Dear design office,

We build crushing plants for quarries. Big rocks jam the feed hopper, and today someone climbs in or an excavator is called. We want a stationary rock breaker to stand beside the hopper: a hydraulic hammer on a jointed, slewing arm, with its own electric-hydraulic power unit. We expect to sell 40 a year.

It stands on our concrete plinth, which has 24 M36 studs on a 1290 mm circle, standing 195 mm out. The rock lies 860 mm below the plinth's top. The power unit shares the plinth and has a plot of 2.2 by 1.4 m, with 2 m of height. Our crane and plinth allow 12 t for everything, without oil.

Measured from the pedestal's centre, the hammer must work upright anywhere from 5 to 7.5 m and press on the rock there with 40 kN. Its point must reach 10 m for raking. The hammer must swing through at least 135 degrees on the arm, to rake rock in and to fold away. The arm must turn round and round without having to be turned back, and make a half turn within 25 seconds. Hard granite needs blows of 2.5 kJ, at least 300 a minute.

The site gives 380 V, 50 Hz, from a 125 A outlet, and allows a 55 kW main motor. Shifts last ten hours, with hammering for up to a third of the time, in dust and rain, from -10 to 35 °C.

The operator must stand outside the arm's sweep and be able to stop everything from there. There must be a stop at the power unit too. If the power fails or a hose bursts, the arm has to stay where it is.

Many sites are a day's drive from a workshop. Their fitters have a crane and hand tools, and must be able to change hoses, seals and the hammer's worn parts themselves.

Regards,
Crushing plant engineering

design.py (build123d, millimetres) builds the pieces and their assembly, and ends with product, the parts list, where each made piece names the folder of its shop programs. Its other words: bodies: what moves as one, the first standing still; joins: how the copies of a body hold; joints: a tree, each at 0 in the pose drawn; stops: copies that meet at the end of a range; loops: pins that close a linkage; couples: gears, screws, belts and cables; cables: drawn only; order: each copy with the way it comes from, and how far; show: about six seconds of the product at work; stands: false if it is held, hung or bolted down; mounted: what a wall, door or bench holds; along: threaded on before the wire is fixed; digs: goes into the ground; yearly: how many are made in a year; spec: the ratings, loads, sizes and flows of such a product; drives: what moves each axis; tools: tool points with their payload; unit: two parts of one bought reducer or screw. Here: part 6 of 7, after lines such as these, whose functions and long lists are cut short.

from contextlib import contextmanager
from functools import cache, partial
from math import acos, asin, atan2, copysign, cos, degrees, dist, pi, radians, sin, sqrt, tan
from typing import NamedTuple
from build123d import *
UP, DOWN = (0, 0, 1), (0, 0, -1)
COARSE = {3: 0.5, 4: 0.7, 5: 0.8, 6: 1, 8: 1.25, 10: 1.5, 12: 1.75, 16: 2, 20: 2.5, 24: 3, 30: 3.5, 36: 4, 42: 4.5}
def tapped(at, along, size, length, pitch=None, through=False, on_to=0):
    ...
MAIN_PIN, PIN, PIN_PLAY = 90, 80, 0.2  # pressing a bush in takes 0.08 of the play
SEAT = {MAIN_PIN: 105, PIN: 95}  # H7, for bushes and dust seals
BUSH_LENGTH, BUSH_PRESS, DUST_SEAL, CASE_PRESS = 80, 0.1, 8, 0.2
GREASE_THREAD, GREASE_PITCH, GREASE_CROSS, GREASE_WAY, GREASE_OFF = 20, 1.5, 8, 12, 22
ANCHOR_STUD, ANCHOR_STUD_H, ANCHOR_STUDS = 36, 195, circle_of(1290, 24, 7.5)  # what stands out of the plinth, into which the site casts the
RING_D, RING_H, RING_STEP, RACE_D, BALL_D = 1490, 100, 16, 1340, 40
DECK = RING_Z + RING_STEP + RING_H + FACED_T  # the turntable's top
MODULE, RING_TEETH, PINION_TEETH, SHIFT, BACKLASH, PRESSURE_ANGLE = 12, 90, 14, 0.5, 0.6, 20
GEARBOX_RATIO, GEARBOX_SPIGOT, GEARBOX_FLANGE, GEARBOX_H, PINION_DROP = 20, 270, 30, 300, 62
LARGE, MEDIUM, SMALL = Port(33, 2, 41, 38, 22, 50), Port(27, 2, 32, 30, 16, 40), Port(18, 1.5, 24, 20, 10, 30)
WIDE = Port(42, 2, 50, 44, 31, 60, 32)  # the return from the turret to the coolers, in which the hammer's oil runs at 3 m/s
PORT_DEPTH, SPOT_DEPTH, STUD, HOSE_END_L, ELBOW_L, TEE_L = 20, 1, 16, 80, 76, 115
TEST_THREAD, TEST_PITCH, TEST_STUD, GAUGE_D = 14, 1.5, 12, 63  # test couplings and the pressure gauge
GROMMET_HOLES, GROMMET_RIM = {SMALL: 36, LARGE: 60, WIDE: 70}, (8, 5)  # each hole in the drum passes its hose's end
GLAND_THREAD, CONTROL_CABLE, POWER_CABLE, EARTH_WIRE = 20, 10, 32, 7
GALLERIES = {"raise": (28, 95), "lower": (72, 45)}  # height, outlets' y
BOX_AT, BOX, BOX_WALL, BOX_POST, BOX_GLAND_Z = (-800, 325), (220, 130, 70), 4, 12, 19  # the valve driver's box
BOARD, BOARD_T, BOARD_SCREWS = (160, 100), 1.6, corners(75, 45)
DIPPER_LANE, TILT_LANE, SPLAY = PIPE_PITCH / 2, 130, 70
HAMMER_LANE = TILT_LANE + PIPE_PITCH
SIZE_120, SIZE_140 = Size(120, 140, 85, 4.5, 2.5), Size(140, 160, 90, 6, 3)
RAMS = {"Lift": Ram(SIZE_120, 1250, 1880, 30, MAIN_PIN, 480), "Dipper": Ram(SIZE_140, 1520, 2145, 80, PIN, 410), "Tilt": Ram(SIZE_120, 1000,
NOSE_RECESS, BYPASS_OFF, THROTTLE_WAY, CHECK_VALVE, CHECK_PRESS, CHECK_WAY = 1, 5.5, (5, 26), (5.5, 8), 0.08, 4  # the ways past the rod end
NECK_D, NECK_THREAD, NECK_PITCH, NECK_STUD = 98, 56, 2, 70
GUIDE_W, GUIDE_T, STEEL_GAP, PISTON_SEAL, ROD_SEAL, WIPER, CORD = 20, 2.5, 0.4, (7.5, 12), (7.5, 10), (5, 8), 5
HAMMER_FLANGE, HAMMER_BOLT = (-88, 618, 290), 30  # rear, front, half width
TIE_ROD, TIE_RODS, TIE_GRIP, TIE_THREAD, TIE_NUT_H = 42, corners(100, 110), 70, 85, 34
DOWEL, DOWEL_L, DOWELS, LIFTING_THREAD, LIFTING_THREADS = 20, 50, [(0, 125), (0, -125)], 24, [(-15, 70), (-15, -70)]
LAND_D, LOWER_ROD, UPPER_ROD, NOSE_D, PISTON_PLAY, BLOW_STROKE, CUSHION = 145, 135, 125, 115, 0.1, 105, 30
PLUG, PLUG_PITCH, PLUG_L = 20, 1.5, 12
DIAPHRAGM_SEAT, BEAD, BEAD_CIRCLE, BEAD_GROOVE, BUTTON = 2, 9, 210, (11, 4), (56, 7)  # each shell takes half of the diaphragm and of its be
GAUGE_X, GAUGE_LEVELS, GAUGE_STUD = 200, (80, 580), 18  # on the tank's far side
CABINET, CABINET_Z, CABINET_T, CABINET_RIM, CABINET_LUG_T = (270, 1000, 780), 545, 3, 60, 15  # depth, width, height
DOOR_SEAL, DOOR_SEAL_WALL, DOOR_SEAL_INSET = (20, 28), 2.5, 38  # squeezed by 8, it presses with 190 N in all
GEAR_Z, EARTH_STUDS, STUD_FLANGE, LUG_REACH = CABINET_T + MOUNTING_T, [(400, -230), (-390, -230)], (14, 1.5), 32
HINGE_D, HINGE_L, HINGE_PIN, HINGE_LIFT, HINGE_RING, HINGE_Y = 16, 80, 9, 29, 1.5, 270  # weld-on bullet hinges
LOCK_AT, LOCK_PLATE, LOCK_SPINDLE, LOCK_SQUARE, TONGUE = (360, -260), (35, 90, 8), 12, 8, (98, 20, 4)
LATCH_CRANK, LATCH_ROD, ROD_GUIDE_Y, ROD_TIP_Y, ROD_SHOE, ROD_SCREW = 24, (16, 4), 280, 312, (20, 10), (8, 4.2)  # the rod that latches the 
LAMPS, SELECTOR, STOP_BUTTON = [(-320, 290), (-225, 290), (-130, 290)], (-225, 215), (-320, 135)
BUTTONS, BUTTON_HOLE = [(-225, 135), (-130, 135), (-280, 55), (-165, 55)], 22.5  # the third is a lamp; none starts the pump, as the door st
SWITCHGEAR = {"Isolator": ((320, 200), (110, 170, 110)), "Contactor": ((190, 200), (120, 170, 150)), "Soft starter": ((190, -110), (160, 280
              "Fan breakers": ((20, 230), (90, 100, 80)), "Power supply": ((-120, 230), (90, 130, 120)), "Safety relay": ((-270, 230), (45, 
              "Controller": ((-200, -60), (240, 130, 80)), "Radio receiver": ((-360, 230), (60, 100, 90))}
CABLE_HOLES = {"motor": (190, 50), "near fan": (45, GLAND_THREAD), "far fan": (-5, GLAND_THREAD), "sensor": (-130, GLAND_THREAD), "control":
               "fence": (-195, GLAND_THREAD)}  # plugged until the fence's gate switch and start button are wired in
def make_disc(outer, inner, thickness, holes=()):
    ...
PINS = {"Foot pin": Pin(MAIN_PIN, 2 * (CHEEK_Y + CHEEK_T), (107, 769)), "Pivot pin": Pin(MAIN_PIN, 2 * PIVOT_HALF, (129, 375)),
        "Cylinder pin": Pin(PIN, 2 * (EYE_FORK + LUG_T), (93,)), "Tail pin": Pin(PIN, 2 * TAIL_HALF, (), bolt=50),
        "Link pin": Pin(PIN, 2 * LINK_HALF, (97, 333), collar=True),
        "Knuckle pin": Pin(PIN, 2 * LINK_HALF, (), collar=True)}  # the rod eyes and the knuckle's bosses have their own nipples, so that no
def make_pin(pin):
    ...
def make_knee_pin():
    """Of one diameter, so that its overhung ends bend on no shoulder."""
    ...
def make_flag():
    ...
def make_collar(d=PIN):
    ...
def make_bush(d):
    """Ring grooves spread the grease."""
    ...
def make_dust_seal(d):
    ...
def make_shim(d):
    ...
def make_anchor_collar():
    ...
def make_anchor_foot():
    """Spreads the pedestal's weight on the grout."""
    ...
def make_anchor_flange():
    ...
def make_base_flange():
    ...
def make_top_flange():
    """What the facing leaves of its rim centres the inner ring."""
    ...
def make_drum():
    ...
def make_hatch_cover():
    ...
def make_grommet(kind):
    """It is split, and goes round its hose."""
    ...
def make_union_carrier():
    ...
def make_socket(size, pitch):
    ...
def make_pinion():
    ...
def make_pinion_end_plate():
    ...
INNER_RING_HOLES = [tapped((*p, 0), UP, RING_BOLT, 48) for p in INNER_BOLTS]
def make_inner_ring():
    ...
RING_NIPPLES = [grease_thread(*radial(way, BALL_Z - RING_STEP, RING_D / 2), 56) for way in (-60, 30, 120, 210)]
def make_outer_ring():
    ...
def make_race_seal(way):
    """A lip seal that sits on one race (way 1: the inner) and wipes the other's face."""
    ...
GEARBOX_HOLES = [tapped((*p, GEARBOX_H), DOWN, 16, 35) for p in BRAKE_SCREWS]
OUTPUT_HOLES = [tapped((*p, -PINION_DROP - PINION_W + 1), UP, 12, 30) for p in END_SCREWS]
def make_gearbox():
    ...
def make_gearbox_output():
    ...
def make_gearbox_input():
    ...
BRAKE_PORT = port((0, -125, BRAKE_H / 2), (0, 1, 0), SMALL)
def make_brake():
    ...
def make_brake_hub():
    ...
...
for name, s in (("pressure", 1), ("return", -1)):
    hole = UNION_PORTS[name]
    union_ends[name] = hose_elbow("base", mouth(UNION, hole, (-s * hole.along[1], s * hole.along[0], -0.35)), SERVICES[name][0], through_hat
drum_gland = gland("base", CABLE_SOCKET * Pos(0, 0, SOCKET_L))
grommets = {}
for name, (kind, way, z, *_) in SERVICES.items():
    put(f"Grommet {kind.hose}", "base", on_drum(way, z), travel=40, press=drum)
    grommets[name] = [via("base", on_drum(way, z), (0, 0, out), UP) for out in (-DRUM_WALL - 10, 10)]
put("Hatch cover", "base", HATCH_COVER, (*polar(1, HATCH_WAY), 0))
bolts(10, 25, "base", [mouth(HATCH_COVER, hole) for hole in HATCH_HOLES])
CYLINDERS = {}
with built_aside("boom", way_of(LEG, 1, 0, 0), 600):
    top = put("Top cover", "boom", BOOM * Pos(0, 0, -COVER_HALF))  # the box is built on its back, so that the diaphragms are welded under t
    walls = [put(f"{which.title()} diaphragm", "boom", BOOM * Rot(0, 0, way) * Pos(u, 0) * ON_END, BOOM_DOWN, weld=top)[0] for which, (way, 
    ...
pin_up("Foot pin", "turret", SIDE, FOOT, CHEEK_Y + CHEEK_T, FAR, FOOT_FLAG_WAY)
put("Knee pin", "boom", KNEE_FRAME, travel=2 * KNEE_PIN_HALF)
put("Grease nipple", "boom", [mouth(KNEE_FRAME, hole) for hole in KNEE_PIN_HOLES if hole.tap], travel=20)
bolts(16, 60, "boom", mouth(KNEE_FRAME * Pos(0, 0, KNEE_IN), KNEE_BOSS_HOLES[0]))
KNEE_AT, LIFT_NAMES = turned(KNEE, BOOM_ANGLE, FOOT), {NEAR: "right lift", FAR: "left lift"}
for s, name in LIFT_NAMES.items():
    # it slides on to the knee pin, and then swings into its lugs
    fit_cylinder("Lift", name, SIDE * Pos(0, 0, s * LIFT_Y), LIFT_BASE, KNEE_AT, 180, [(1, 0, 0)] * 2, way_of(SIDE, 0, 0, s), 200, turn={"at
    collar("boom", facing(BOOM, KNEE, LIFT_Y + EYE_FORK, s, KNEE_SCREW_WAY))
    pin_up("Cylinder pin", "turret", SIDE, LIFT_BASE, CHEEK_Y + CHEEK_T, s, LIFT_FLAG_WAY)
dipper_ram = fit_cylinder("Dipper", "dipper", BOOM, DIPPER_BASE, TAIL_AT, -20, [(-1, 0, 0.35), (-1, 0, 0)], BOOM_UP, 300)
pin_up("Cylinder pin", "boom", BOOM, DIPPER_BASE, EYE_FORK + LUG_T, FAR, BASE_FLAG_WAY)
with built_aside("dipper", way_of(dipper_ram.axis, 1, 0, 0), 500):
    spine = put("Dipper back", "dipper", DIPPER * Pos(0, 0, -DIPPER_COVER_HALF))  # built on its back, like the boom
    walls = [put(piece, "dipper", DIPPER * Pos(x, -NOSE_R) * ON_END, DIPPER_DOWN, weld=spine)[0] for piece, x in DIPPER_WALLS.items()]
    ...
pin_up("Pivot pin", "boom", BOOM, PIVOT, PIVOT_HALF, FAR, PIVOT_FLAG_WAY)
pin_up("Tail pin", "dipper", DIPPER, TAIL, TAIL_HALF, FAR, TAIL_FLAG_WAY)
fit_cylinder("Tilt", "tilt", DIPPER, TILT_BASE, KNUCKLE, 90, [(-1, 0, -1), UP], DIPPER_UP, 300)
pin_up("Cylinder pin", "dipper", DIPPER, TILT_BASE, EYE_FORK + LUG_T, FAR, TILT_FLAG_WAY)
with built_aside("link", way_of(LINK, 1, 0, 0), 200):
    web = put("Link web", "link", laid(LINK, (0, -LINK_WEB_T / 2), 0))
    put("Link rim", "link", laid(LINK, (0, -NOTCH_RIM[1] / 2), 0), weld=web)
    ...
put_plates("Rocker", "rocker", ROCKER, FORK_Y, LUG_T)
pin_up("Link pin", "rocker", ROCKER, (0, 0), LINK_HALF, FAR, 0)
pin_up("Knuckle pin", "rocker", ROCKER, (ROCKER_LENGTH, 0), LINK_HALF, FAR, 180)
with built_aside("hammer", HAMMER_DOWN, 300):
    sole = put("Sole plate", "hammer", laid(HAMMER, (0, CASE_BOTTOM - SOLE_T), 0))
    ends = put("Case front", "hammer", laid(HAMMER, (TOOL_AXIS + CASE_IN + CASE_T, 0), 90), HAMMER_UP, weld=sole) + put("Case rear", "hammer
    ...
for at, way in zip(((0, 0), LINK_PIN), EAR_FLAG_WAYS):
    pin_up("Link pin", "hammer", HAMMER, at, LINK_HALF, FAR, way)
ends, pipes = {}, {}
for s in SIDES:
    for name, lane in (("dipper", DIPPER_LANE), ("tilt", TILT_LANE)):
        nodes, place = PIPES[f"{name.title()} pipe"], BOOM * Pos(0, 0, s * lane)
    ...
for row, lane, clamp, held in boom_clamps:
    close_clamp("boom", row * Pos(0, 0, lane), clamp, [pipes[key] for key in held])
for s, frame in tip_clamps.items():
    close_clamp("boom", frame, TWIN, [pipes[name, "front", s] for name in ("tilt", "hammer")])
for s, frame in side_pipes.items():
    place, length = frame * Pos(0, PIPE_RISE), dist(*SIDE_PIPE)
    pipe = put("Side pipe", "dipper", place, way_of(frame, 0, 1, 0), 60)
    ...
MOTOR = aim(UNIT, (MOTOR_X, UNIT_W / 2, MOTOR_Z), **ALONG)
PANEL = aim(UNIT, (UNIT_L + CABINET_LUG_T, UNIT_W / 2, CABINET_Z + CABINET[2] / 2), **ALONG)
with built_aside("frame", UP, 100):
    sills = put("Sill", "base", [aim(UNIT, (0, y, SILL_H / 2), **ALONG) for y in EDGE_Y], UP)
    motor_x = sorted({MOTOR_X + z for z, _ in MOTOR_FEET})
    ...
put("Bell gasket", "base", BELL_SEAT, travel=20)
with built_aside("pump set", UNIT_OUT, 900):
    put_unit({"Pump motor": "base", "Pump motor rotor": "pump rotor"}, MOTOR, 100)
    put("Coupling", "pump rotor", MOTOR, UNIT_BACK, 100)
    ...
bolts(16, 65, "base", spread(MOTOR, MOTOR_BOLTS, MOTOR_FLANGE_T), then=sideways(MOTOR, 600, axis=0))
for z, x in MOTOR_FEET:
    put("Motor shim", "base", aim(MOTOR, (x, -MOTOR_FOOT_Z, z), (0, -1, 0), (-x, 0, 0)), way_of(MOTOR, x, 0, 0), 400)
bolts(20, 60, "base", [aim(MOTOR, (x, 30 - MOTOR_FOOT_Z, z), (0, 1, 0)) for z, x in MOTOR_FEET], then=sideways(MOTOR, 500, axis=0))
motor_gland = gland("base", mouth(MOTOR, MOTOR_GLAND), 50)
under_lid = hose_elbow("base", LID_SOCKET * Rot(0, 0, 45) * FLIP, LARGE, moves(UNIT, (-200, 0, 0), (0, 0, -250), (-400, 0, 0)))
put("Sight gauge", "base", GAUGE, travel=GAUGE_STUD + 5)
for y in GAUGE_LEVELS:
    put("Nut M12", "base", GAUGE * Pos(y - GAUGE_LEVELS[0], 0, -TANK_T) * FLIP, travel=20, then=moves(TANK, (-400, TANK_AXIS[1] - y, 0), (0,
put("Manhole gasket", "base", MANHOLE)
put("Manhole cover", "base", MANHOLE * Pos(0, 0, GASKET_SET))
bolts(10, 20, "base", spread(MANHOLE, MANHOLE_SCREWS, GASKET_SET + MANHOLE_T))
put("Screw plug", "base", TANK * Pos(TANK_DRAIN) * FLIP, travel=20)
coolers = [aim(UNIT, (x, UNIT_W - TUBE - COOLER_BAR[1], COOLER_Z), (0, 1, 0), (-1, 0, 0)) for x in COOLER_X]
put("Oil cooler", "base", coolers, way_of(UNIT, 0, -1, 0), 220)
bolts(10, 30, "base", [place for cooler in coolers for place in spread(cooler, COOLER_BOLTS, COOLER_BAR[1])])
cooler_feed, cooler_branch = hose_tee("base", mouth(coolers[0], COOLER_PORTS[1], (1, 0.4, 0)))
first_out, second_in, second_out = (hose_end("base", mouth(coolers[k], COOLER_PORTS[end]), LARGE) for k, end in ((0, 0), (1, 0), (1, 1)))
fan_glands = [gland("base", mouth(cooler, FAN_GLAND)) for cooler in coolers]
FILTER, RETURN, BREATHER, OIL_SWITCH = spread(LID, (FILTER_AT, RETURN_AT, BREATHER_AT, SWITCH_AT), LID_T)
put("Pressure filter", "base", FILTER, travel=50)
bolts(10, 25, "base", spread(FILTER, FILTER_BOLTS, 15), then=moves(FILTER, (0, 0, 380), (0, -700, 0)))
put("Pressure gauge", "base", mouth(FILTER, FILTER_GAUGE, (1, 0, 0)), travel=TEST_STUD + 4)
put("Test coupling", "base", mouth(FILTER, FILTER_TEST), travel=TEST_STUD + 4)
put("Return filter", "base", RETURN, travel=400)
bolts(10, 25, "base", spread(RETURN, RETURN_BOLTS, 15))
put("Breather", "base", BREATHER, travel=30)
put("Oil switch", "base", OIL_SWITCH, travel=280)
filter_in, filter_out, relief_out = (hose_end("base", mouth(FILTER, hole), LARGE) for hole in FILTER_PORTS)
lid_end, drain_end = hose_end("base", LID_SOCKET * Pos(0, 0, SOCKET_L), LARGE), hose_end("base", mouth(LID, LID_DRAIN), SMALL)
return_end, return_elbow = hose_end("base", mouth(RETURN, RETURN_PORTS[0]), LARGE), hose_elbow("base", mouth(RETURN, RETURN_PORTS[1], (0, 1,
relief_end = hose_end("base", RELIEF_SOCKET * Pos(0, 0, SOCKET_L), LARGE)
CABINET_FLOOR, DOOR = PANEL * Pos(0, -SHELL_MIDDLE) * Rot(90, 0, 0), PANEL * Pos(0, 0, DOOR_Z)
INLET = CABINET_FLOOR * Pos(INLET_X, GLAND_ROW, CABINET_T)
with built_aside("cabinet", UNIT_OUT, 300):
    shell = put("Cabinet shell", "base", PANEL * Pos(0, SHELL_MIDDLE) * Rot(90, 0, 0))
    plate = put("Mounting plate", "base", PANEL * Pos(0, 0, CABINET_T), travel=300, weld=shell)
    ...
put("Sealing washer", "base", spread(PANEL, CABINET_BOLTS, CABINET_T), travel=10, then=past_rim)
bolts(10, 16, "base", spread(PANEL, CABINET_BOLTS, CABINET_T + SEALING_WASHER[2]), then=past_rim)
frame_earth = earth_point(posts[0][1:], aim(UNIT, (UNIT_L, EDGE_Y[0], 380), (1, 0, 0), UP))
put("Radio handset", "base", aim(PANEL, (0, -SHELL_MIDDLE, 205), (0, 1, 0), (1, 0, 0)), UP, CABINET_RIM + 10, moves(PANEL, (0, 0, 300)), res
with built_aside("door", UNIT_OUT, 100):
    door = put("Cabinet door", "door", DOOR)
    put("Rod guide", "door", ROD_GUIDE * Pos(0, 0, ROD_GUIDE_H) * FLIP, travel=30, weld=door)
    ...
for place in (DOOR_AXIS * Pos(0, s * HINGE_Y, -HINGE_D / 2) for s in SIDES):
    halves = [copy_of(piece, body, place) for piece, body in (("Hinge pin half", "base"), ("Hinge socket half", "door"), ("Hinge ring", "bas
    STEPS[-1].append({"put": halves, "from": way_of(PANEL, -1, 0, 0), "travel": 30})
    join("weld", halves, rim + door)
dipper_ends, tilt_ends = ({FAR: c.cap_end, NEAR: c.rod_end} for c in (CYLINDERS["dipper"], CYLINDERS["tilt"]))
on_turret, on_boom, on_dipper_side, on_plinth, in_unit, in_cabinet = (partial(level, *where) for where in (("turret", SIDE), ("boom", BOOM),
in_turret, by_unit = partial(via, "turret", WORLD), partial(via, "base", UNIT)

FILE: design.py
# three hoses slide through grommets in the drum, and bend inside it to the union
line(LARGE.hose, filter_out, in_unit(-80, 350, 820, 180), by_unit((-650, 320, 420), (-1, -0.15, -1)), on_plinth(80, 2000, 20, -70), on_plinth(1400, 500, 20, -52), on_plinth(1600, -300, 20, -125),
     via("base", WORLD, (1050, -430, 120), (-1, 0.2, 0.4)), *map(back, grommets["pressure"][::-1]), via("base", WORLD, (310, -40, 370), (-0.7, 0.7, 0.4)), union_ends["pressure"])
line(WIDE.hose, union_ends["return"], via("base", WORLD, (60, -290, 360), (1, -0.45, -0.4)), *grommets["return"], via("base", WORLD, (750, -880, 110), (1, -0.3, -0.4)), on_plinth(1720, -480, 28, 60),
     on_plinth(1550, 620, 24, 126), on_plinth(130, 2200, 28, 118), by_unit((-620, 560, 480), (1, 0.1, 1.2)), by_unit((-30, 600, 930), (1, 0.3, 0.3)), cooler_feed)
line(LARGE.hose, cooler_branch, in_unit(738, 500, 895, 0), second_in)
line(LARGE.hose, first_out, in_unit(115, 450, 895, -100), return_elbow)
line(LARGE.hose, second_out, in_unit(1100, 330, 870, 210), in_unit(680, 170, 810, 180), return_end)
line(SMALL.hose, union_ends["drain"], on_plinth(90, -10, 205, -35), *grommets["drain"], via("base", WORLD, (900, -680, 70), (1, -0.25, -0.3)), on_plinth(1660, -390, 12, 58), on_plinth(1475, 560, 12, 127),
     on_plinth(85, 2095, 12, 125), by_unit((-540, 430, 475), (1, 0.1, 1.6)), in_unit(-60, 480, 960, 0), drain_end)

line(LARGE.hose, stem_ends["pressure"], in_turret((-240, -240, 1065), (-0.1, -0.1, 1)), in_turret((-260, -225, 1440), (-0.5, 0, 1)), bank_in)
line(WIDE.hose, bank_out, in_turret((-290, 190, 1440), (0.5, 0.1, -1)), in_turret((-260, 260, 1090), (0.1, -0.1, -1)), stem_ends["return"])
line(SMALL.hose, motor_ends[2], in_turret((-350, 275, 1280), (1, 0, -0.3)), in_turret((-60, 280, 1060), (0.7, 0, -1)), stem_ends["drain"])
line(SMALL.hose, motor_ends[3], in_turret((-445, -300, 1270), DOWN), brake_end)
for s, end, top in ((1, motor_ends[1], 1860), (-1, motor_ends[0], 1920)):
    line(MEDIUM.hose, bank["slew", s], on_turret((bank["slew", s][1][0] + end[1][0]) / 2, top, 10 * s - 20, 0), end)
for s, name, lane in ((1, "raise", 325), (-1, "lower", 365)):
    rise = DECK + GALLERIES[name][0]
    line(MEDIUM.hose, bank["lift", s], in_turret((-680 + 25 * s, lane - 115, 1885 - 25 * s), (1, 0.9, 0)), on_turret(-540, 1650, -lane, -85), on_turret(-400, 1100, -lane, -60), on_turret(95, rise, -365, 0), manifold_ends[name])
for s, name in LIFT_NAMES.items():
    on_barrel = partial(via, f"{name} barrel", CYLINDERS[name].axis)
    rising = on_barrel((255, -75, -355), (1, -0.1, 0.2)) if s == NEAR else on_barrel((240, 70, 305), (1, -0.4, 0.1))
    inboard = rising, on_barrel((365, -78 - 22 * s, -195 * s), (-0.1, 0.25 * s - 0.35, s))
    outboard = on_barrel((110, -55, -300 * s), (0.8, -1, 0)), on_barrel((380, -150, -250 * s), (1, 0, 0.5 * s)), on_barrel((450, -155, -40 * s), (-0.3, 0, s))
    line(MEDIUM.hose, manifold_ends["raise", -s], *(outboard if s == NEAR else inboard), CYLINDERS[name].cap_end)
    line(MEDIUM.hose, manifold_ends["lower", -s], *(inboard if s == NEAR else outboard), CYLINDERS[name].rod_end)

for s in SIDES:
    far = s == FAR
    line(LARGE.hose, bank["hammer", -s], on_turret(-990 + 110 * far, 2400, 130 - 200 * far, 90), on_turret(-720 + 140 * far, 2780 - 60 * far, s * 175, 0), ends["hammer", "foot", s])
    for name, lane, top in (("tilt", TILT_LANE, 2200 + 120 * far), ("dipper", DIPPER_LANE, 2150 + 50 * far)):
        line(MEDIUM.hose, bank[name, s], on_turret(-600 - 30 * far, top, (s * lane + bank[name, s][1][1] * -1) / 2, 0), on_turret(-430, 2000, s * lane, -85), ends[name, "foot", s])
    line(LARGE.hose, ends["hammer", "knee", s], on_boom(1715, 1520, s * HAMMER_LANE, 25), on_boom(2130, 1525, s * HAMMER_LANE, -20), ends["hammer", "front", s])
    line(MEDIUM.hose, ends["dipper", "knee", s], on_boom(2720, 1525, -70 if far else 30, 0), dipper_ends[s])
    over_neck = [via("tilt barrel", CYLINDERS["tilt"].axis, (25, 130, -90), (0.1, -0.1, 1))] * far
    line(MEDIUM.hose, ends["tilt", "tip", s], level("boom", DIPPER, -50, 180, s * 210, 0), on_dipper_side(380, 40, s * 200, 0), on_dipper_side(590, 300, s * (350 - 80 * far), 85), *over_neck, tilt_ends[s])
    line(LARGE.hose, ends["hammer", "tip", s], level("boom", DIPPER, -40, 185, s * 285, 0), on_dipper_side(215, -20, s * 275, -85), on_dipper_side(430, -215, s * 235, 0), ends["side", "top", s])
    line(LARGE.hose, ends["side", "valve", s], on_dipper_side(2090, 10, s * 205, -30), level("dipper", SIDE, 5165 + 60 * far, 2250, s * 190, -107), level("hammer", SIDE, 4990 + 50 * far, 1450, s * 120, -90), hammer_ends[s])

# ---------------------------------------------------------------- cables


def terminal(name, end, across=0, deep=45):
    """On the top (end 1) or bottom face of a piece of switchgear."""
    (x, y), (_, high, _) = SWITCHGEAR[name]
    return in_cabinet(x + across, y + end * high / 2, GEAR_Z + deep, 90 * end)


def terminal_box(frame, hole):
    return via("base", frame, Vector(hole.at) + Vector(hole.along) * hole.depth, -Vector(hole.along))


def bridge(d, one, other):
    """A wire that arches from one terminal to another."""
    middle, out = (Vector(one[1]) + Vector(other[1])) / 2, Vector(one[2])
    peak = middle + out * (min(dist(one[1], other[1]) / 2, 80) + abs((middle - Vector(one[1])).dot(out)))
    line(d, one, via("base", ON_PLINTH.inverse(), peak, (other[1][0] - one[1][0], other[1][1] - one[1][1], 0)), other)


inside = {name: in_cabinet(x, 10 - CABINET[2] / 2, GLAND_ROW, -90) for name, (x, _) in CABLE_HOLES.items()}
line(POWER_CABLE, terminal("Isolator", -1, 10), via("base", INLET, (0, 0, -10), DOWN))
bridge(20, terminal("Isolator", 1), terminal("Contactor", 1))
line(20, terminal("Contactor", -1), terminal("Soft starter", 1))
line(POWER_CABLE, terminal("Soft starter", -1, 0, GLAND_ROW), inside["motor"], cabinet_glands["motor"], in_unit(1600, 480, 260, -100), by_unit((1400, 160, 520), (-1, -0.2, 0.8)), in_unit(1120, 170, 700, 175),
     back(motor_gland), terminal_box(MOTOR, MOTOR_GLAND))
line(EARTH_WIRE, earths[0], via("base", PANEL, (396, -322, 65), (-0.1, -0.45, 1)), via("base", INLET, (30, 0, -10), DOWN))
line(EARTH_WIRE, earths[1], via("base", PANEL, (EARTH_STUDS[1][0] - 25, 20, 140), UP), door_earth)
line(EARTH_WIRE, floor_earth, by_unit((1545, 45, 480), (-0.4, -0.2, -1)), frame_earth)
bridge(8, terminal("Isolator", 1, -30, 20), terminal("Fan breakers", 1, 20, 20))
bridge(8, terminal("Fan breakers", 1, -20), terminal("Power supply", 1, 20))
bridge(6, terminal("Power supply", 1, -20), terminal("Safety relay", 1))
bridge(6, terminal("Safety relay", -1, 14, 20), terminal("Contactor", -1, -45, 20))
bridge(6, terminal("Controller", -1, 100), terminal("Soft starter", -1, -60))
line(6, terminal("Safety relay", -1), terminal("Controller", 1, -70))
line(6, terminal("Power supply", -1), terminal("Controller", 1, 80))
for k, point in enumerate([*LAMPS, SELECTOR, *BUTTONS, STOP_BUTTON]):
    start = terminal("Safety relay", -1, -14, 75) if point == STOP_BUTTON else via("base", PANEL, (-290 + 25 * k, -60, GEAR_Z + SWITCHGEAR["Controller"][1][2]), UP)
    lane = -370 + 7 * k  # each hangs in a loop by the hinges
    past_controller = [in_cabinet(-335, 0, 125, -90)] * (point == STOP_BUTTON)
    line(5, start, *past_controller, via("base", PANEL, (lane, -310, 165), UP), via("door", DOOR, (lane, -80, -70), (0, 1, 0)), via("door", DOOR, (*point, CABINET_T - 45), DOWN))
line(6, terminal("Controller", 1, 105), terminal("Fan breakers", -1, -38, 20))
line(5, terminal("Radio receiver", -1, -5), back(inside["aerial"]))
line(6, terminal("Radio receiver", -1, 18), terminal("Controller", 1, -105))
bridge(6, terminal("Radio receiver", 1, 0, 20), terminal("Safety relay", 1, -12, 20))
line(CONTROL_CABLE, terminal("Fan breakers", -1, 25), inside["near fan"], cabinet_glands["near fan"], in_unit(1600, 800, 400, 95), in_unit(1530, 1050, 440, 150), by_unit((1330, 1068, 600), (-1, 0, 1)),
     back(fan_glands[1]), terminal_box(coolers[1], FAN_GLAND))
line(CONTROL_CABLE, terminal("Fan breakers", -1, -15), inside["far fan"], cabinet_glands["far fan"], in_unit(1600, 800, 370, 95), in_unit(1530, 1050, 400, 150), in_unit(800, 1030, 600, 180),
     back(fan_glands[0]), terminal_box(coolers[0], FAN_GLAND))
line(CONTROL_CABLE, terminal("Controller", -1, 70), inside["sensor"], cabinet_glands["sensor"], in_unit(1560, 620, 440, 110), by_unit((1460, 790, 600), (-0.3, 0, 1)), in_unit(1150, 770, 785, 180), via("base", OIL_SWITCH, (24, 0, 30), (1, 0, 0)))

line(CONTROL_CABLE, terminal("Controller", -1, -60), inside["control"], cabinet_glands["control"], in_unit(1560, -120, 8, -130), on_plinth(1850, 800, 6, -95), on_plinth(1605, -155, 90, -125), on_plinth(1205, -625, 6, 190),
     via("base", WORLD, (560, -560, 330), (-0.15, 0.15, 1)), back(drum_gland), back(via("base", CABLE_SOCKET, (0, 0, 0), UP)), via("base", WORLD, (230, -160, 400), (-0.6, 0.5, -1)), on_plinth(80, -50, 300, 148), slip_ring_in)
board_in, board_out = (via("turret", DRIVER_BOX, (s * BOARD[0] / 2, 0, BOX_GLAND_Z), (s, 0, 0)) for s in SIDES)
line(CONTROL_CABLE, slip_ring_out, in_turret((-160, 260, 1440), (-0.8, 0.3, 0.6)), in_turret((-560, 280, 1540), (-1, 0.1, 0)), back(box_in), board_in)
line(CONTROL_CABLE, board_out, box_out, in_turret((-990, 260, 1545), (0, -1, 0.3)), back(bank_gland), via("turret", VALVES, Vector(BANK_SOCKET.at) - (0, BANK_SOCKET.depth), (0, 1, 0)))


# ================================================================ pieces and product

S355, C45, ALLOY, CASE = "structural steel S355", "steel C45", "alloy steel 42CrMo4", "case-hardening steel 16MnCr5"
RED, WHITE, BLACK, GREY, STEEL, ZINC = "#d2293c paint", "#eeeeec paint", "#1c1c22 paint", "#d9d6cc paint", "steel", "zinc steel"
MADE = {
    (S355, "#5a3a2e paint"): ["Anchor foot", "Anchor collar", "Anchor flange"],
    (S355, WHITE): ["Base flange", "Union carrier", "Drum", "Hatch cover", "Socket M33", "Socket M20", "Top flange", "Turntable", "Front plate", "Lift lug", "Cheek", "Cheek ring", "Gusset", "Shelf bracket",
                    "Shelf", "Union driver", "Sole plate", "Case front", "Case rear", "Near case side", "Far case side", "Case flange", "Case rib", "Bracket base", "Bracket web", "Bracket ear", "White flag", "White collar"],
    (S355, RED): ["Bottom cover", "Top cover", "Rear diaphragm", "Lug diaphragm", "Middle diaphragm", "Front diaphragm", "Bottom backing strip", "Top backing strip", "Rear side", "Knee side", "Front side", "Fork plate",
                  "Knee tube", "Knee boss", "Foot boss", "Foot bottom plate", "Foot top plate", "Foot side", "End wall", "Doubler", "Pivot ring", "Pipe post", "Twin saddle", "Twin cap", "Flag boss", "Base lug",
                  "Lifting eye", "Belly plate", "Wear plate", *DIPPER_WALLS, "Dipper side", "Tail side", "Tail boss", "Tail closer", "Pivot boss", "Link boss", "Dipper back", "Nose cap", "Nose doubler", "Tail doubler", "Tilt lug", "Single saddle",
                  "Single cap", "Link web", "Link rim", "Link side", "Knuckle boss", "Nipple guard", "Rocker", "Flag", "Collar", "Tilt pipe", "Dipper pipe", "Hammer pipe", "Front pipe", "Sill", "Cross sill", "Post", "Eaves rail", "Tie rail",
                  "Gable", "Roof eye", "Motor pad", "Cooler bar", "Cabinet lug", "Tank shell", "Baffle", "Tank end", "Pump wall", "Tank lid", "Drop pipe", "Manhole cover", "Manhole ring", "Pump ring"],
    (S355, "#e6d6d0 paint"): ["Roof"],
    (S355, BLACK): ["Cylinder eye", "Valve block", "Port block", "Side pipe", "Lift manifold", "Rod eye 90", "Rod eye 80", "Black collar", *(f"{kind} {piece}" for kind in RAMS for piece in ("barrel", "cylinder pipe")),
                    *(f"{piece} {bore}" for bore in (120, 140) for piece in ("Barrel head", "Cylinder cap", "Pipe stay"))],
    (C45, BLACK): ["Gland 120", "Gland 140"],
    (C45, STEEL): ["Piston 120", "Piston 140", "Pinion end plate"],
    (C45, "chrome"): [f"{kind} rod" for kind in RAMS],
    (ALLOY, STEEL): [*PINS, "Knee pin", "Tie rod", "Tool retainer", "Cross pin", "Lower seal housing", "Upper seal housing", "Valve cap"],
    (ALLOY, "blackened steel"): ["Front head", "Cylinder block", "Back head", "Accumulator body", "Accumulator cover"],
    (S355, "blackened steel"): ["Pad stool"],
    (ALLOY, BLACK): ["Tool"],
    (CASE, STEEL): ["Bush 80", "Bush 90", "Hammer piston", "Valve spool", "Lower tool bush", "Upper tool bush"],
    ("wear steel 450 HB", WHITE): ["Claw"],
    ("phosphor bronze", "bronze"): ["Shim 80", "Shim 90"],
    ("steel DC01", GREY): ["Cabinet shell", "Cabinet floor", "Cabinet top", "Cabinet rim", "Cabinet door"],
    (S355, GREY): ["Mounting plate", "Door lug", "Rod guide"],
    ("acetal (POM)", "white plastic"): ["Guide pad"],
    ("rubber NBR", "black rubber"): ["Bottom buffer", "Manhole gasket", "Bell gasket", "Pump gasket"],
    ("FR4", "green plastic"): ["Valve driver board"],
}
SAME_SHAPE = {"White flag": "Flag", "White collar": "Collar"}


def male(d, pitch, start, end, x=0):
    return {"male": True, "d": d, "pitch": pitch, "from": [x, 0, start], "to": [x, 0, end]}


def female(*holes):
    return [{"male": False, "d": h.tap, "pitch": h.pitch, "from": list(h.at), "to": list(Vector(h.at) + Vector(h.along) * h.tap_depth)} for h in holes if h.tap]


def bought(name, finish=ZINC, material="steel", kg=None, threads=None):
    return {"bought": name, "finish": finish, "material": material, **({"grams": round(kg * 1000)} if kg else {}), **({"threads": threads} if threads else {})}


def seal(name, material="TPU"):
    return bought(name, "black rubber", material)


def guide_tape(d):
    return bought(f"split guide ring {GUIDE_W} x {GUIDE_T} of resin-bonded fabric, for diameter {d}", "brown plastic", "phenolic laminate")


SLEWING_RING = f"four-point ball slewing ring {RING_D} x {RING_H + RING_STEP}, internal teeth m{MODULE} z{RING_TEETH}"
GEARBOX_NAME, BRAKE_NAME = f"planetary slew gearbox {GEARBOX_RATIO}:1, 10 kN m", "spring-applied multi-disc brake 600 N m, oil released"
SLEW_MOTOR_NAME, UNION_NAME = "hydraulic axial piston motor 125 cm3, 250 bar, with crossover reliefs and brake shuttle", "flanged rotary union, 250 bar, passages DN25, DN32 and DN10, with 6-way slip ring 24 V 10 A"
MOTOR_NAME, PUMP_NAME = "IEC induction motor 250M B35, 55 kW, 1480 rpm, 380 V, IP55", "gear pump 100 cm3, 250 bar, SAE C"
HINGE_NAME, LOCK_NAME = f"weld-on bullet hinge {HINGE_D} x {HINGE_L}, 70 kg a pair", "quarter-turn cabinet lock with keyed wing, IP65"
OPERATOR_THREAD, PLUG_THREAD, TEST_STUD_THREAD = [male(22, 1, 0, -20)], [male(PLUG, PLUG_PITCH, 0, -PLUG_L)], [male(TEST_THREAD, TEST_PITCH, 0, -TEST_STUD)]
BOUGHT = {
    "Slewing ring inner": bought(SLEWING_RING, STEEL, ALLOY, 300, female(*INNER_RING_HOLES)), "Slewing ring outer": bought(SLEWING_RING, WHITE, ALLOY, 230, female(*RING_NIPPLES)),
    "Lower race seal": seal("slewing ring lip seal, outer", "rubber NBR"), "Upper race seal": seal("slewing ring lip seal, inner", "rubber NBR"),
    "Slew gearbox": bought(GEARBOX_NAME, BLACK, "cast iron", 105, female(*GEARBOX_HOLES)), "Slew gearbox output": bought(GEARBOX_NAME, STEEL, kg=24, threads=female(*OUTPUT_HOLES)), "Slew gearbox input": bought(GEARBOX_NAME, STEEL, kg=3),
    "Pinion": bought(f"slewing pinion m{MODULE} z{PINION_TEETH}, case hardened, splined, from the gearbox's maker", STEEL, CASE),
    "Slew brake": bought(BRAKE_NAME, BLACK, "cast iron", 20, female(BRAKE_PORT)), "Slew brake hub": bought(BRAKE_NAME, STEEL, kg=4),
    "Slew motor": bought(SLEW_MOTOR_NAME, BLACK, "cast iron", 26, female(*SLEW_PORTS)), "Slew motor shaft": bought(SLEW_MOTOR_NAME, STEEL, kg=6),
    "Rotary union body": bought(UNION_NAME, BLACK, kg=38, threads=female(*UNION_PORTS.values(), UNION_CABLE)), "Rotary union stem": bought(UNION_NAME, STEEL, kg=38, threads=female(*STEM_PORTS, STEM_CABLE)),
    "Valve bank": bought("proportional valve bank for a fixed pump, 180 l/min, 250 bar, 5 pressure-compensated sections: slew spool 25 l/min, 2:1 spools 120, 125 and 105 l/min for the cylinders, "
                         "single-acting hammer spool 140 l/min with relief 210 bar; solenoids 24 V 0.75 A, wired to one terminal rail", "dark grey paint", "cast iron", 60, female(*BANK_THREADS, BANK_SOCKET)),
    "Test coupling": bought("pressure test coupling M16x2 with cap, stud M14x1.5, 630 bar", threads=TEST_STUD_THREAD),
    "Pressure gauge": bought(f"glycerine-filled back-entry pressure gauge {GAUGE_D}, 0 to 400 bar, with snubber, stud M14x1.5", STEEL, "stainless steel 304", 0.25, TEST_STUD_THREAD),
    "Driver box": bought("die-cast enclosure 220 x 130 x 70, IP66", "grey paint", "aluminium A380", 1.1, female(*BOX_HOLES)), "Driver box lid": bought("lid with seal for die-cast enclosure 220 x 130", "grey paint", "aluminium A380", 0.3),
    "Holding valve": bought("dual over-centre valve 150 l/min, set to 280 bar, flanged, with its O-ring and a 30 S pipe stud", BLACK, kg=3, threads=female(*HOLDING_PORTS)),
    "Cushion check valve": bought(f"ribbed press-in check valve insert {CHECK_VALVE[0]} x {CHECK_VALVE[1]}, 280 bar", STEEL, "stainless steel 304"),
    "Grease nipple": bought("button head grease nipple M20x1.5", threads=[male(GREASE_THREAD, GREASE_PITCH, 0, -10)]),
    **{f"Dust seal {d}": seal(f"pin dust seal {d} x {seat} x {DUST_SEAL}") for d, seat in SEAT.items()},
    **{f"Rod guide ring {s.rod}": guide_tape(s.rod) for s in (SIZE_120, SIZE_140)},
    **{f"Piston guide ring {s.bore}": guide_tape(s.bore) for s in (SIZE_120, SIZE_140)},
    **{f"Rod seal {s.rod}": seal(f"hydraulic rod seal {s.rod} x {s.rod + 15} x 10, polyurethane u-cup with back-up ring, 400 bar") for s in (SIZE_120, SIZE_140)},
    **{f"Wiper {s.rod}": seal(f"rod wiper {s.rod} x {s.rod + 10} x 8, steel cased") for s in (SIZE_120, SIZE_140)},
    **{f"Piston seal {s.bore}": seal(f"double-acting piston seal {s.bore} x {s.bore - 15} x 12 with back-up rings, 400 bar") for s in (SIZE_120, SIZE_140)},
    **{name: seal(f"O-ring {int(inner)} x {CORD} NBR 90", "rubber NBR") for name, inner in O_RINGS.items()},
    **{f"Hammer seal {d}": seal(f"hydraulic breaker oil seal {d} x {d + 15} x 10, polyurethane u-cup, 12 m/s") for d in (LOWER_ROD, UPPER_ROD)},
    "Hammer dust seal": seal(f"hydraulic breaker dust seal {LOWER_ROD} x {LOWER_ROD + 15} x 10"), "Hammer gas seal": seal(f"hydraulic breaker gas seal {UPPER_ROD} x {UPPER_ROD + 15} x 10"),
    "Accumulator diaphragm": seal(f"moulded accumulator diaphragm {BEAD_CIRCLE + BEAD}, dished, NBR, with rim bead and steel button", "rubber NBR"), "Pin plug": seal("rubber plug 26 x 25", "rubber NBR"),
    "Top buffer": seal("polyurethane buffer 210 x 140"), "Case plug": bought("hole plug 70", "white plastic", "TPU"),
    "Screw plug": bought("taper screw plug DIN 906 M20x1.5", threads=PLUG_THREAD), "Gallery plug": bought("taper screw plug DIN 906 M33x2", threads=[male(LARGE.size, LARGE.pitch, 0, -PLUG_L)]),
    "Gas valve": bought("nitrogen charging valve M20x1.5", threads=PLUG_THREAD), "Stroke adjuster": bought("needle valve cartridge M20x1.5", threads=PLUG_THREAD),
    **{f"Hose end M{k.size}": bought(f"crimped hose end with stud M{k.size}x{k.pitch} and its soft face seal, ISO 9974-2, 315 bar", threads=[male(k.size, k.pitch, 0, -STUD)]) for k in (WIDE, LARGE, MEDIUM, SMALL)},
    **{name: bought(f"crimped hose end with swivel elbow, stud M{k.size}x{k.pitch} and its soft face seal, ISO 9974-2, 315 bar", threads=[male(k.size, k.pitch, 0, -STUD)]) for k, name in ELBOWS.items()},
    "Hose tee": bought("swivel run tee with stud M33x2 and its soft face seal, ISO 9974-2, and crimped ends for a 38 and a 44 hose", threads=[male(LARGE.size, LARGE.pitch, 0, -STUD)]),
    **{f"{name} {form}": bought(f"crimped end for a {k.hose} hose, with cutting ring {form} 30 S, 400 bar") for k, name in PIPE_ENDS.items() for form in ("union", "elbow")},
    "Pipe coupling": bought("cutting ring coupling 30 S, 400 bar"), **{f"Grommet {k.hose}": seal(f"split rubber grommet for a {k.hose} hose in a {hole} hole", "rubber NBR") for k, hole in GROMMET_HOLES.items()},
    "Shut-off valve": bought("high-pressure ball valve DN25, 315 bar", threads=female(SHUT_OFF_PORT)),
    "Pump motor": bought(MOTOR_NAME, "#b02020 paint", "cast iron", 270, female(MOTOR_GLAND)), "Pump motor rotor": bought(MOTOR_NAME, STEEL, kg=110),
    "Bell housing": bought("bell housing 550 for SAE C", "aluminium", "aluminium A356", 20, female(*BELL_HOLES)), "Coupling": bought("jaw coupling 65 / 32", STEEL, "cast iron", 9, female(COUPLING_SCREW)),
    "Pump": bought(PUMP_NAME, "grey paint", "cast iron", 24, female(PUMP_OUTLET, PUMP_INLET)), "Pump shaft": bought(PUMP_NAME, STEEL, kg=4),
    "Motor shim": bought(f"slotted machinery shims {MOTOR_SHIM[0]} x {MOTOR_SHIM[0]}, pack of {MOTOR_SHIM[1]} mm", STEEL, "stainless steel 304"),
    "Suction strainer": bought("suction strainer 200 l/min, M60x2", kg=0.8, threads=[male(60, 2, 0, -20)]),
    "Pressure filter": bought("pressure filter 160 l/min with relief valve 250 bar, its tank port and two gauge ports", "#b02020 paint", kg=16, threads=female(*FILTER_THREADS)),
    "Return filter": bought("tank-top return filter 250 l/min, with two inlets", "aluminium", "aluminium A380", 4, female(*RETURN_PORTS)),
    "Sight gauge": bought(f"oil sight gauge, {GAUGE_SPAN} centres, with hollow bolts M12 and seals", "#cdbf9a plastic", "PA6", 0.4, [male(12, COARSE[12], 0, -GAUGE_STUD, x) for x in (0, GAUGE_SPAN)]),
    "Breather": bought("filler breather M33x2", kg=0.3, threads=[male(LARGE.size, LARGE.pitch, 0, -14)]),
    "Oil switch": bought("oil level and temperature switch 24 V, opens at 75 C", kg=0.5, threads=[male(LARGE.size, LARGE.pitch, 0, -14)]),
    "Oil cooler": bought("air-blast oil cooler 12 kW with bypass valve 4 bar and fan 380 V 250 W", "#151a2c paint", "aluminium 3003-H14", 26, female(*COOLER_PORTS, *COOLER_THREADS, FAN_GLAND)),
    **{name: bought(what, "light grey plastic", "PA6-GF30 V0", kg) for name, what, kg in (
        ("Isolator", "lockable moulded-case breaker 380 V 125 A, with rotary drive and shaft", 2), ("Contactor", "contactor 380 V 115 A, coil 24 V", 3.5), ("Soft starter", "soft starter 380 V 55 kW with phase and overload guard", 7),
        ("Fan breakers", "three motor breakers 380 V 1.6 A, with the fans' contactor", 0.6), ("Power supply", "power supply 380 V to 24 V 10 A", 1.1), ("Safety relay", "two-channel safety relay 24 V 6 A", 0.3),
        ("Controller", "controller 24 V with CAN", 0.8), ("Radio receiver", "safety radio receiver 24 V with CAN and two stop contacts, PL d", 0.5))},
    "Radio handset": bought("radio remote control with two joysticks and a stop, PL d, self-contained", "yellow plastic", "PA6", 1.6),
    "Isolator handle": bought("door-coupled rotary handle with door interlock, takes a padlock, IP65", "light grey plastic", "PA6", 0.2, OPERATOR_THREAD),
    "Door lock": bought(LOCK_NAME, "chrome", "zinc", 0.12, [male(22, 1, 0, 1 - LOCK_GRIP)]), "Door latch": bought(LOCK_NAME, "chrome", "zinc", 0.1, female(TONGUE_SCREW)),
    "Latch tongue": bought(f"ramped tongue {TONGUE[0]} with rod crank, for a quarter-turn lock", threads=female(CRANK_THREAD)),
    "Latch rod": bought(f"flat locking rod {LATCH_ROD[0]} x {LATCH_ROD[1]} with ramped shoe, for a quarter-turn lock"), "Rod screw": bought("pan head shoulder screw M6, shoulder 8 x 4, DIN 923", threads=[male(6, COARSE[6], 0, -9)]),
    "Hinge pin half": bought(HINGE_NAME, GREY, "mild steel S235"), "Hinge socket half": bought(HINGE_NAME, GREY, "mild steel S235"), "Hinge ring": bought(HINGE_NAME, "brass", "brass C360"),
    **{name: bought(what, finish, "PC", 0.05, OPERATOR_THREAD) for name, what, finish in (
        ("Lamp", "pilot lamp 22 mm, 24 V", "red plastic"), ("Selector", "selector switch 22 mm, 24 V", "black plastic"), ("Emergency stop", "emergency stop button 22 mm, 2 NC", "red plastic"),
        ("Push button", "push button 22 mm, red, 24 V", "red plastic"))},
    "Mains inlet": bought("flanged appliance inlet 380 V 125 A, 3P+N+E, IEC 60309, with gasket", "red plastic", "PA6", 1),
    **{f"Gland nut M{d}": bought(f"gland nut M{d}x1.5", "nickel", "brass C360", threads=female(tapped((0, 0, 0), UP, d, GLAND_NUT_H, 1.5))) for d in (GLAND_THREAD, 50)},
    "Aerial": bought("stub aerial 433 MHz, M20x1.5, with lead", "black plastic", "PA6", 0.1, [male(GLAND_THREAD, 1.5, 0, -10)]), "Door seal": seal(f"self-adhesive hollow EPDM sponge seal {DOOR_SEAL[0]} x {DOOR_SEAL[1]}, 60 N a metre", "foam"),
    "Earth stud": bought("earthing weld stud M8 x 16, flange 14", "copper", threads=[male(8, COARSE[8], STUD_FLANGE[1], 16)]), "Cable lug": bought("crimp cable lug M8, 16 mm2", "nickel", "copper"),
    "Gland plug": bought("blanking plug M20x1.5 with seal, IP66", "nickel", "brass C360", threads=[male(GLAND_THREAD, 1.5, 0, -10)]),
    "Operator nut": bought("panel nut M22x1", "black plastic", "PA6", threads=female(tapped((0, 0, 0), UP, 22, 6, 1))),
    **{f"Cable gland M{d}": bought(f"cable gland M{d}x1.5", "nickel", "brass C360", threads=[male(d, 1.5, 0, -10)]) for d in (GLAND_THREAD, 50)},
    "Pad screw": {"bought": "ISO10642 M10x35"}, "Dowel": {"bought": f"ISO2338 {DOWEL}x{DOWEL_L}"}, "Set screw": {"bought": "ISO4026 M10x25"}, "Lock nut": {"bought": "ISO7040 M16"}, **{f"Nut M{d}": {"bought": f"ISO4032 M{d}"} for d in (6, 8, 12)},
    "Lock washer": bought("wedge-lock washer pair 17 x 30.7 x 3.4, DIN 25201"), "Sealing washer": bought("bonded sealing washer 10.7 x 18 x 1.5"),
    **{piece: bought(name, finish, threads=female(tapped((0, 0, 0), UP, d, NUTS[d][1]))) for piece, d, name, finish in (
        ("Nut M30", 30, "all-metal lock nut M30 class 10, ISO 7042", WHITE), ("Nut M36", 36, "all-metal lock nut M36 class 8, ISO 7042", WHITE),
        ("Levelling nut", 36, "hexagon nut M36 class 8, ISO 4032", "blackened steel"), ("Nut M42", 42, "hexagon nut M42 class 10, ISO 4032", "blackened steel"))},
    "Washer M36": bought("hardened washer 37 x 66 x 5, ISO 7089"),
    "Foundation stud": bought("foundation bolt M36 class 8.8, cast into the plinth", threads=[male(ANCHOR_STUD, COARSE[ANCHOR_STUD], 0, ANCHOR_STUD_H)]),
}


def screw_size(piece):
    return tuple(map(int, piece.rpartition("M")[2].split("x")))

for piece in PLACES:
    if piece.startswith(("Bolt M", "Cap screw M")):
        d, length = screw_size(piece)
        standard = f"{'ISO4017' if piece.startswith('Bolt') else 'ISO4762'} M{d}x{length}"
        BOUGHT[piece] = {"bought": standard} if d <= 24 else bought(f"hexagon bolt M{d} x {length} class 10.9", WHITE if d == HAMMER_BOLT else STEEL, threads=[male(d, COARSE[d], 0, -length)])

PIECES = {piece: {"folder": SAME_SHAPE.get(piece, piece).lower().replace(" ", "_"), "material": material, "finish": finish} for (material, finish), names in MADE.items() for piece in names} | BOUGHT
for kind, ram in RAMS.items():
    PIECES[f"{kind} rod"]["threads"] = female(*rod_holes(ram))
    PIECES[f"Rod eye {ram.pin}"]["threads"] = [male(NECK_THREAD, NECK_PITCH, -6, -NECK_STUD), *female(*rod_eye_grease(ram))]
PIECES["Front head"]["threads"] = female(*FRONT_HEAD_HOLES)
PIECES["Tie rod"]["threads"] = [male(TIE_ROD, COARSE[TIE_ROD], z, z + TIE_THREAD) for z in (0, TIE_ROD_L - TIE_THREAD)]

if __name__ == "__main__":
    def copies(piece, shape):
        return [place * shape for place in PLACES[piece]]

    assembly = Compound(children=[
        *copies("Foundation stud", make_disc(ANCHOR_STUD, 0, ANCHOR_STUD_H)),  # Foundation stud
        *copies("Levelling nut", make_nut(ANCHOR_STUD)),  # Levelling nut
        *copies("Washer M36", make_disc(*ANCHOR_WASHER)),  # Washer M36
        *copies("Anchor collar", make_anchor_collar()),  # Anchor collar
        *copies("Anchor foot", make_anchor_foot()),  # Anchor foot
        *copies("Anchor flange", make_anchor_flange()),  # Anchor flange
        *copies("Base flange", make_base_flange()),  # Base flange
        *copies("Union carrier", make_union_carrier()),  # Union carrier
        *copies("Drum", make_drum()),  # Drum
        *copies("Grommet 20", make_grommet(SMALL)),  # Grommet 20
        *copies("Grommet 38", make_grommet(LARGE)),  # Grommet 38
        *copies("Grommet 44", make_grommet(WIDE)),  # Grommet 44
        *copies("Socket M33", make_socket(LARGE.size, LARGE.pitch)),  # Socket M33
        *copies("Socket M20", make_socket(GLAND_THREAD, 1.5)),  # Socket M20
        *copies("Top flange", make_top_flange()),  # Top flange
        *copies("Nut M36", make_nut(ANCHOR_STUD)),  # Nut M36
        *copies("Rotary union body", make_union_body()),  # Rotary union body
        *copies("Rotary union stem", make_union_stem()),  # Rotary union stem
        *copies("Cap screw M12x45", make_cap_screw(12, 45)),  # Cap screw M12x45
        *copies("Bolt M16x45", make_bolt(16, 45)),  # Bolt M16x45
        *copies("Hose end M18", make_hose_end(SMALL)),  # Hose end M18
        *copies("Hose end M33", make_hose_end(LARGE)),  # Hose end M33
        *copies("Hose end M42", make_hose_end(WIDE)),  # Hose end M42
        *copies("Hose tee", make_hose_tee()),  # Hose tee
        *copies("Test coupling", make_test_coupling()),  # Test coupling
        *copies("Cable gland M20", make_cable_gland(GLAND_THREAD, CONTROL_CABLE)),  # Cable gland M20
        *copies("Hatch cover", make_hatch_cover()),  # Hatch cover
        *copies("Bolt M10x25", make_bolt(10, 25)),  # Bolt M10x25
        *copies("Slewing ring inner", make_inner_ring()),  # Slewing ring inner
        *copies("Slewing ring outer", make_outer_ring()),  # Slewing ring outer
        *copies("Lower race seal", make_race_seal(1)),  # Lower race seal
        *copies("Upper race seal", make_race_seal(-1)),  # Upper race seal
        *copies("Grease nipple", make_grease_nipple()),  # Grease nipple
        *copies("Bolt M24x90", make_bolt(24, 90)),  # Bolt M24x90
        *copies("Turntable", make_turntable()),  # Turntable
        *copies("Front plate", make_front_plate()),  # Front plate
        *copies("Lift lug", make_lift_lug()),  # Lift lug
        *copies("Cheek", make_cheek()),  # Cheek
        *copies("Cheek ring", make_cheek_ring()),  # Cheek ring
        *copies("Gusset", make_gusset()),  # Gusset
        *copies("Shelf bracket", make_shelf_bracket()),  # Shelf bracket
        *copies("Bolt M24x140", make_bolt(24, 140)),  # Bolt M24x140
        *copies("Union driver", make_union_driver()),  # Union driver
        *copies("Slew gearbox", make_gearbox()),  # Slew gearbox
        *copies("Slew gearbox output", make_gearbox_output()),  # Slew gearbox output
        *copies("Slew gearbox input", make_gearbox_input()),  # Slew gearbox input
        *copies("Pinion", make_pinion()),  # Pinion
        *copies("Pinion end plate", make_pinion_end_plate()),  # Pinion end plate
        *copies("Bolt M12x35", make_bolt(12, 35)),  # Bolt M12x35
        *copies("Slew brake", make_brake()),  # Slew brake
        *copies("Slew brake hub", make_brake_hub()),  # Slew brake hub
        *copies("Slew motor", make_slew_motor()),  # Slew motor
        *copies("Slew motor shaft", make_slew_motor_shaft()),  # Slew motor shaft
        *copies("Cap screw M16x130", make_cap_screw(16, 130)),  # Cap screw M16x130
        *copies("Bolt M20x60", make_bolt(20, 60)),  # Bolt M20x60
        *copies("Hose end M27", make_hose_end(MEDIUM)),  # Hose end M27
        *copies("Lift manifold", make_lift_manifold()),  # Lift manifold
        *copies("Bolt M12x120", make_bolt(12, 120)),  # Bolt M12x120
        *copies("Shelf", make_shelf()),  # Shelf
        *copies("Bolt M10x30", make_bolt(10, 30)),  # Bolt M10x30
        *copies("Valve bank", make_valve_bank()),  # Valve bank
        *copies("Bolt M12x30", make_bolt(12, 30)),  # Bolt M12x30
        *copies("Driver box", make_driver_box()),  # Driver box
        *copies("Bolt M8x16", make_bolt(8, 16)),  # Bolt M8x16
        *copies("Valve driver board", make_driver_board()),  # Valve driver board
        *copies("Cap screw M3x6", make_cap_screw(3, 6)),  # Cap screw M3x6
        *copies("Driver box lid", make_driver_lid()),  # Driver box lid
        *copies("Cap screw M4x12", make_cap_screw(4, 12)),  # Cap screw M4x12
        *copies("Bottom cover", make_bent(BENT["Bottom cover"])),  # Bottom cover
        *copies("Rear diaphragm", make_diaphragm("rear")),  # Rear diaphragm
        *copies("Lug diaphragm", make_diaphragm("lug")),  # Lug diaphragm
        *copies("Middle diaphragm", make_diaphragm("middle")),  # Middle diaphragm
        *copies("Front diaphragm", make_diaphragm("front")),  # Front diaphragm
        *copies("Bottom backing strip", make_bent(BENT["Bottom backing strip"])),  # Bottom backing strip
        *copies("Rear side", make_rear_side()),  # Rear side
        *copies("Knee side", make_knee_side()),  # Knee side
        *copies("Front side", make_front_side()),  # Front side
        *copies("Fork plate", make_fork()),  # Fork plate
        *copies("Knee tube", make_knee_tube()),  # Knee tube
        *copies("Knee boss", make_knee_boss()),  # Knee boss
        *copies("Top backing strip", make_bent(BENT["Top backing strip"])),  # Top backing strip
        *copies("Top cover", make_bent(BENT["Top cover"])),  # Top cover
        *copies("Foot boss", make_foot_boss()),  # Foot boss
        *copies("Foot bottom plate", make_foot_cover("bottom")),  # Foot bottom plate
        *copies("Foot side", make_foot_side()),  # Foot side
        *copies("Foot top plate", make_foot_cover("top")),  # Foot top plate
        *copies("End wall", make_end_wall()),  # End wall
        *copies("Doubler", make_doubler()),  # Doubler
        *copies("Pivot ring", make_pivot_ring()),  # Pivot ring
        *copies("Pipe post", make_pipe_post()),  # Pipe post
        *copies("Twin saddle", make_saddle(TWIN)),  # Twin saddle
        *copies("Flag boss", make_flag_boss()),  # Flag boss
        *copies("Base lug", make_base_lug()),  # Base lug
        *copies("Lifting eye", make_lifting_eye()),  # Lifting eye
        *copies("Bush 90", make_bush(MAIN_PIN)),  # Bush 90
        *copies("Dust seal 90", make_dust_seal(MAIN_PIN)),  # Dust seal 90
        *copies("Shim 90", make_shim(MAIN_PIN)),  # Shim 90
        *copies("Foot pin", make_pin(PINS["Foot pin"])),  # Foot pin
        *copies("White flag", make_flag()),  # White flag
        *copies("Lock washer", make_disc(*WASHER)),  # Lock washer
        *copies("Bolt M16x40", make_bolt(16, 40)),  # Bolt M16x40
        *copies("Knee pin", make_knee_pin()),  # Knee pin
        *copies("Bolt M16x60", make_bolt(16, 60)),  # Bolt M16x60
        *copies("Lift barrel", make_barrel(RAMS["Lift"])),  # Lift barrel
        *copies("Barrel head 120", make_barrel_head(SIZE_120)),  # Barrel head 120
        *copies("Cylinder cap 120", make_cap(SIZE_120)),  # Cylinder cap 120
        *copies("Cylinder eye", make_eye()),  # Cylinder eye
        *copies("Valve block", make_valve_block()),  # Valve block
        *copies("Port block", make_port_block()),  # Port block
        *copies("Lift cylinder pipe", make_ram_pipe(RAMS["Lift"])),  # Lift cylinder pipe
        *copies("Pipe stay 120", make_pipe_stay(SIZE_120)),  # Pipe stay 120
        *copies("Bush 80", make_bush(PIN)),  # Bush 80
        *copies("Dust seal 80", make_dust_seal(PIN)),  # Dust seal 80
        *copies("Shim 80", make_shim(PIN)),  # Shim 80
        *copies("Holding valve", make_holding_valve()),  # Holding valve
        *copies("Cap screw M10x65", make_cap_screw(10, 65)),  # Cap screw M10x65
        *copies("Rod eye 90", make_rod_eye(RAMS["Lift"])),  # Rod eye 90
        *copies("Lift rod", make_rod(RAMS["Lift"])),  # Lift rod
        *copies("Gland 120", make_gland(SIZE_120)),  # Gland 120
        *copies("Cushion check valve", make_check_valve()),  # Cushion check valve
        *copies("Rod guide ring 85", make_guide_ring(SIZE_120.rod + ROD_PLAY)),  # Rod guide ring 85
        *copies("Rod seal 85", make_u_cup(SIZE_120.rod)),  # Rod seal 85
        *copies("Wiper 85", make_wiper(SIZE_120.rod)),  # Wiper 85
        *copies("Gland O-ring 120", make_o_ring(O_RINGS["Gland O-ring 120"])),  # Gland O-ring 120
        *copies("Piston 120", make_piston(SIZE_120)),  # Piston 120
        *copies("Piston O-ring 85", make_o_ring(O_RINGS["Piston O-ring 85"])),  # Piston O-ring 85
        *copies("Bolt M36x150", make_bolt(36, 150)),  # Bolt M36x150
        *copies("Piston seal 120", make_piston_seal(SIZE_120)),  # Piston seal 120
        *copies("Piston guide ring 120", make_guide_ring(SIZE_120.bore - 2 * GUIDE_T - 0.1)),  # Piston guide ring 120
        *copies("Cap screw M12x60", make_cap_screw(12, 60)),  # Cap screw M12x60
        *copies("Black collar", make_collar(MAIN_PIN)),  # Black collar
        *copies("Bolt M16x140", make_bolt(16, 140)),  # Bolt M16x140
        *copies("Lock nut", make_lock_nut()),  # Lock nut
        *copies("Cylinder pin", make_pin(PINS["Cylinder pin"])),  # Cylinder pin
        *copies("Dipper barrel", make_barrel(RAMS["Dipper"])),  # Dipper barrel
        *copies("Barrel head 140", make_barrel_head(SIZE_140)),  # Barrel head 140
        *copies("Cylinder cap 140", make_cap(SIZE_140)),  # Cylinder cap 140
        *copies("Dipper cylinder pipe", make_ram_pipe(RAMS["Dipper"])),  # Dipper cylinder pipe
        *copies("Pipe stay 140", make_pipe_stay(SIZE_140)),  # Pipe stay 140
        *copies("Rod eye 80", make_rod_eye(RAMS["Dipper"])),  # Rod eye 80
        *copies("Dipper rod", make_rod(RAMS["Dipper"])),  # Dipper rod
        *copies("Gland 140", make_gland(SIZE_140)),  # Gland 140
        *copies("Rod guide ring 90", make_guide_ring(SIZE_140.rod + ROD_PLAY)),  # Rod guide ring 90
        *copies("Rod seal 90", make_u_cup(SIZE_140.rod)),  # Rod seal 90
        *copies("Wiper 90", make_wiper(SIZE_140.rod)),  # Wiper 90
        *copies("Gland O-ring 140", make_o_ring(O_RINGS["Gland O-ring 140"])),  # Gland O-ring 140
        *copies("Piston 140", make_piston(SIZE_140)),  # Piston 140
        *copies("Piston O-ring 90", make_o_ring(O_RINGS["Piston O-ring 90"])),  # Piston O-ring 90
        *copies("Piston seal 140", make_piston_seal(SIZE_140)),  # Piston seal 140
        *copies("Piston guide ring 140", make_guide_ring(SIZE_140.bore - 2 * GUIDE_T - 0.1)),  # Piston guide ring 140
        *copies("Flag", make_flag()),  # Flag
        *copies("Belly plate", make_belly()),  # Belly plate
        *copies("Wear plate", make_wear_plate()),  # Wear plate
        *copies("Rear tilt diaphragm", make_dipper_diaphragm("Rear tilt diaphragm")),  # Rear tilt diaphragm
        *copies("Front tilt diaphragm", make_dipper_diaphragm("Front tilt diaphragm")),  # Front tilt diaphragm
        *copies("Dipper diaphragm", make_dipper_diaphragm("Dipper diaphragm")),  # Dipper diaphragm
        *copies("Dipper side", make_dipper_side()),  # Dipper side
        *copies("Tail side", make_tail_side()),  # Tail side
        *copies("Tail boss", make_tail_boss()),  # Tail boss
        *copies("Tail closer", make_tail_closer()),  # Tail closer
        *copies("Pivot boss", make_pivot_boss()),  # Pivot boss
        *copies("Link boss", make_link_boss()),  # Link boss
        *copies("Dipper back", make_bent(BENT["Dipper back"])),  # Dipper back
        *copies("Nose cap", make_nose_cap()),  # Nose cap
        *copies("Tilt lug", make_tilt_lug()),  # Tilt lug
        *copies("Nose doubler", make_nose_doubler()),  # Nose doubler
        *copies("Tail doubler", make_tail_doubler()),  # Tail doubler
        *copies("Single saddle", make_saddle(SINGLE)),  # Single saddle
        *copies("Bolt M16x20", make_bolt(16, 20)),  # Bolt M16x20
        *copies("Pivot pin", make_pin(PINS["Pivot pin"])),  # Pivot pin
        *copies("Tail pin", make_pin(PINS["Tail pin"])),  # Tail pin
        *copies("Bolt M16x50", make_bolt(16, 50)),  # Bolt M16x50
        *copies("Tilt barrel", make_barrel(RAMS["Tilt"])),  # Tilt barrel
        *copies("Tilt cylinder pipe", make_ram_pipe(RAMS["Tilt"])),  # Tilt cylinder pipe
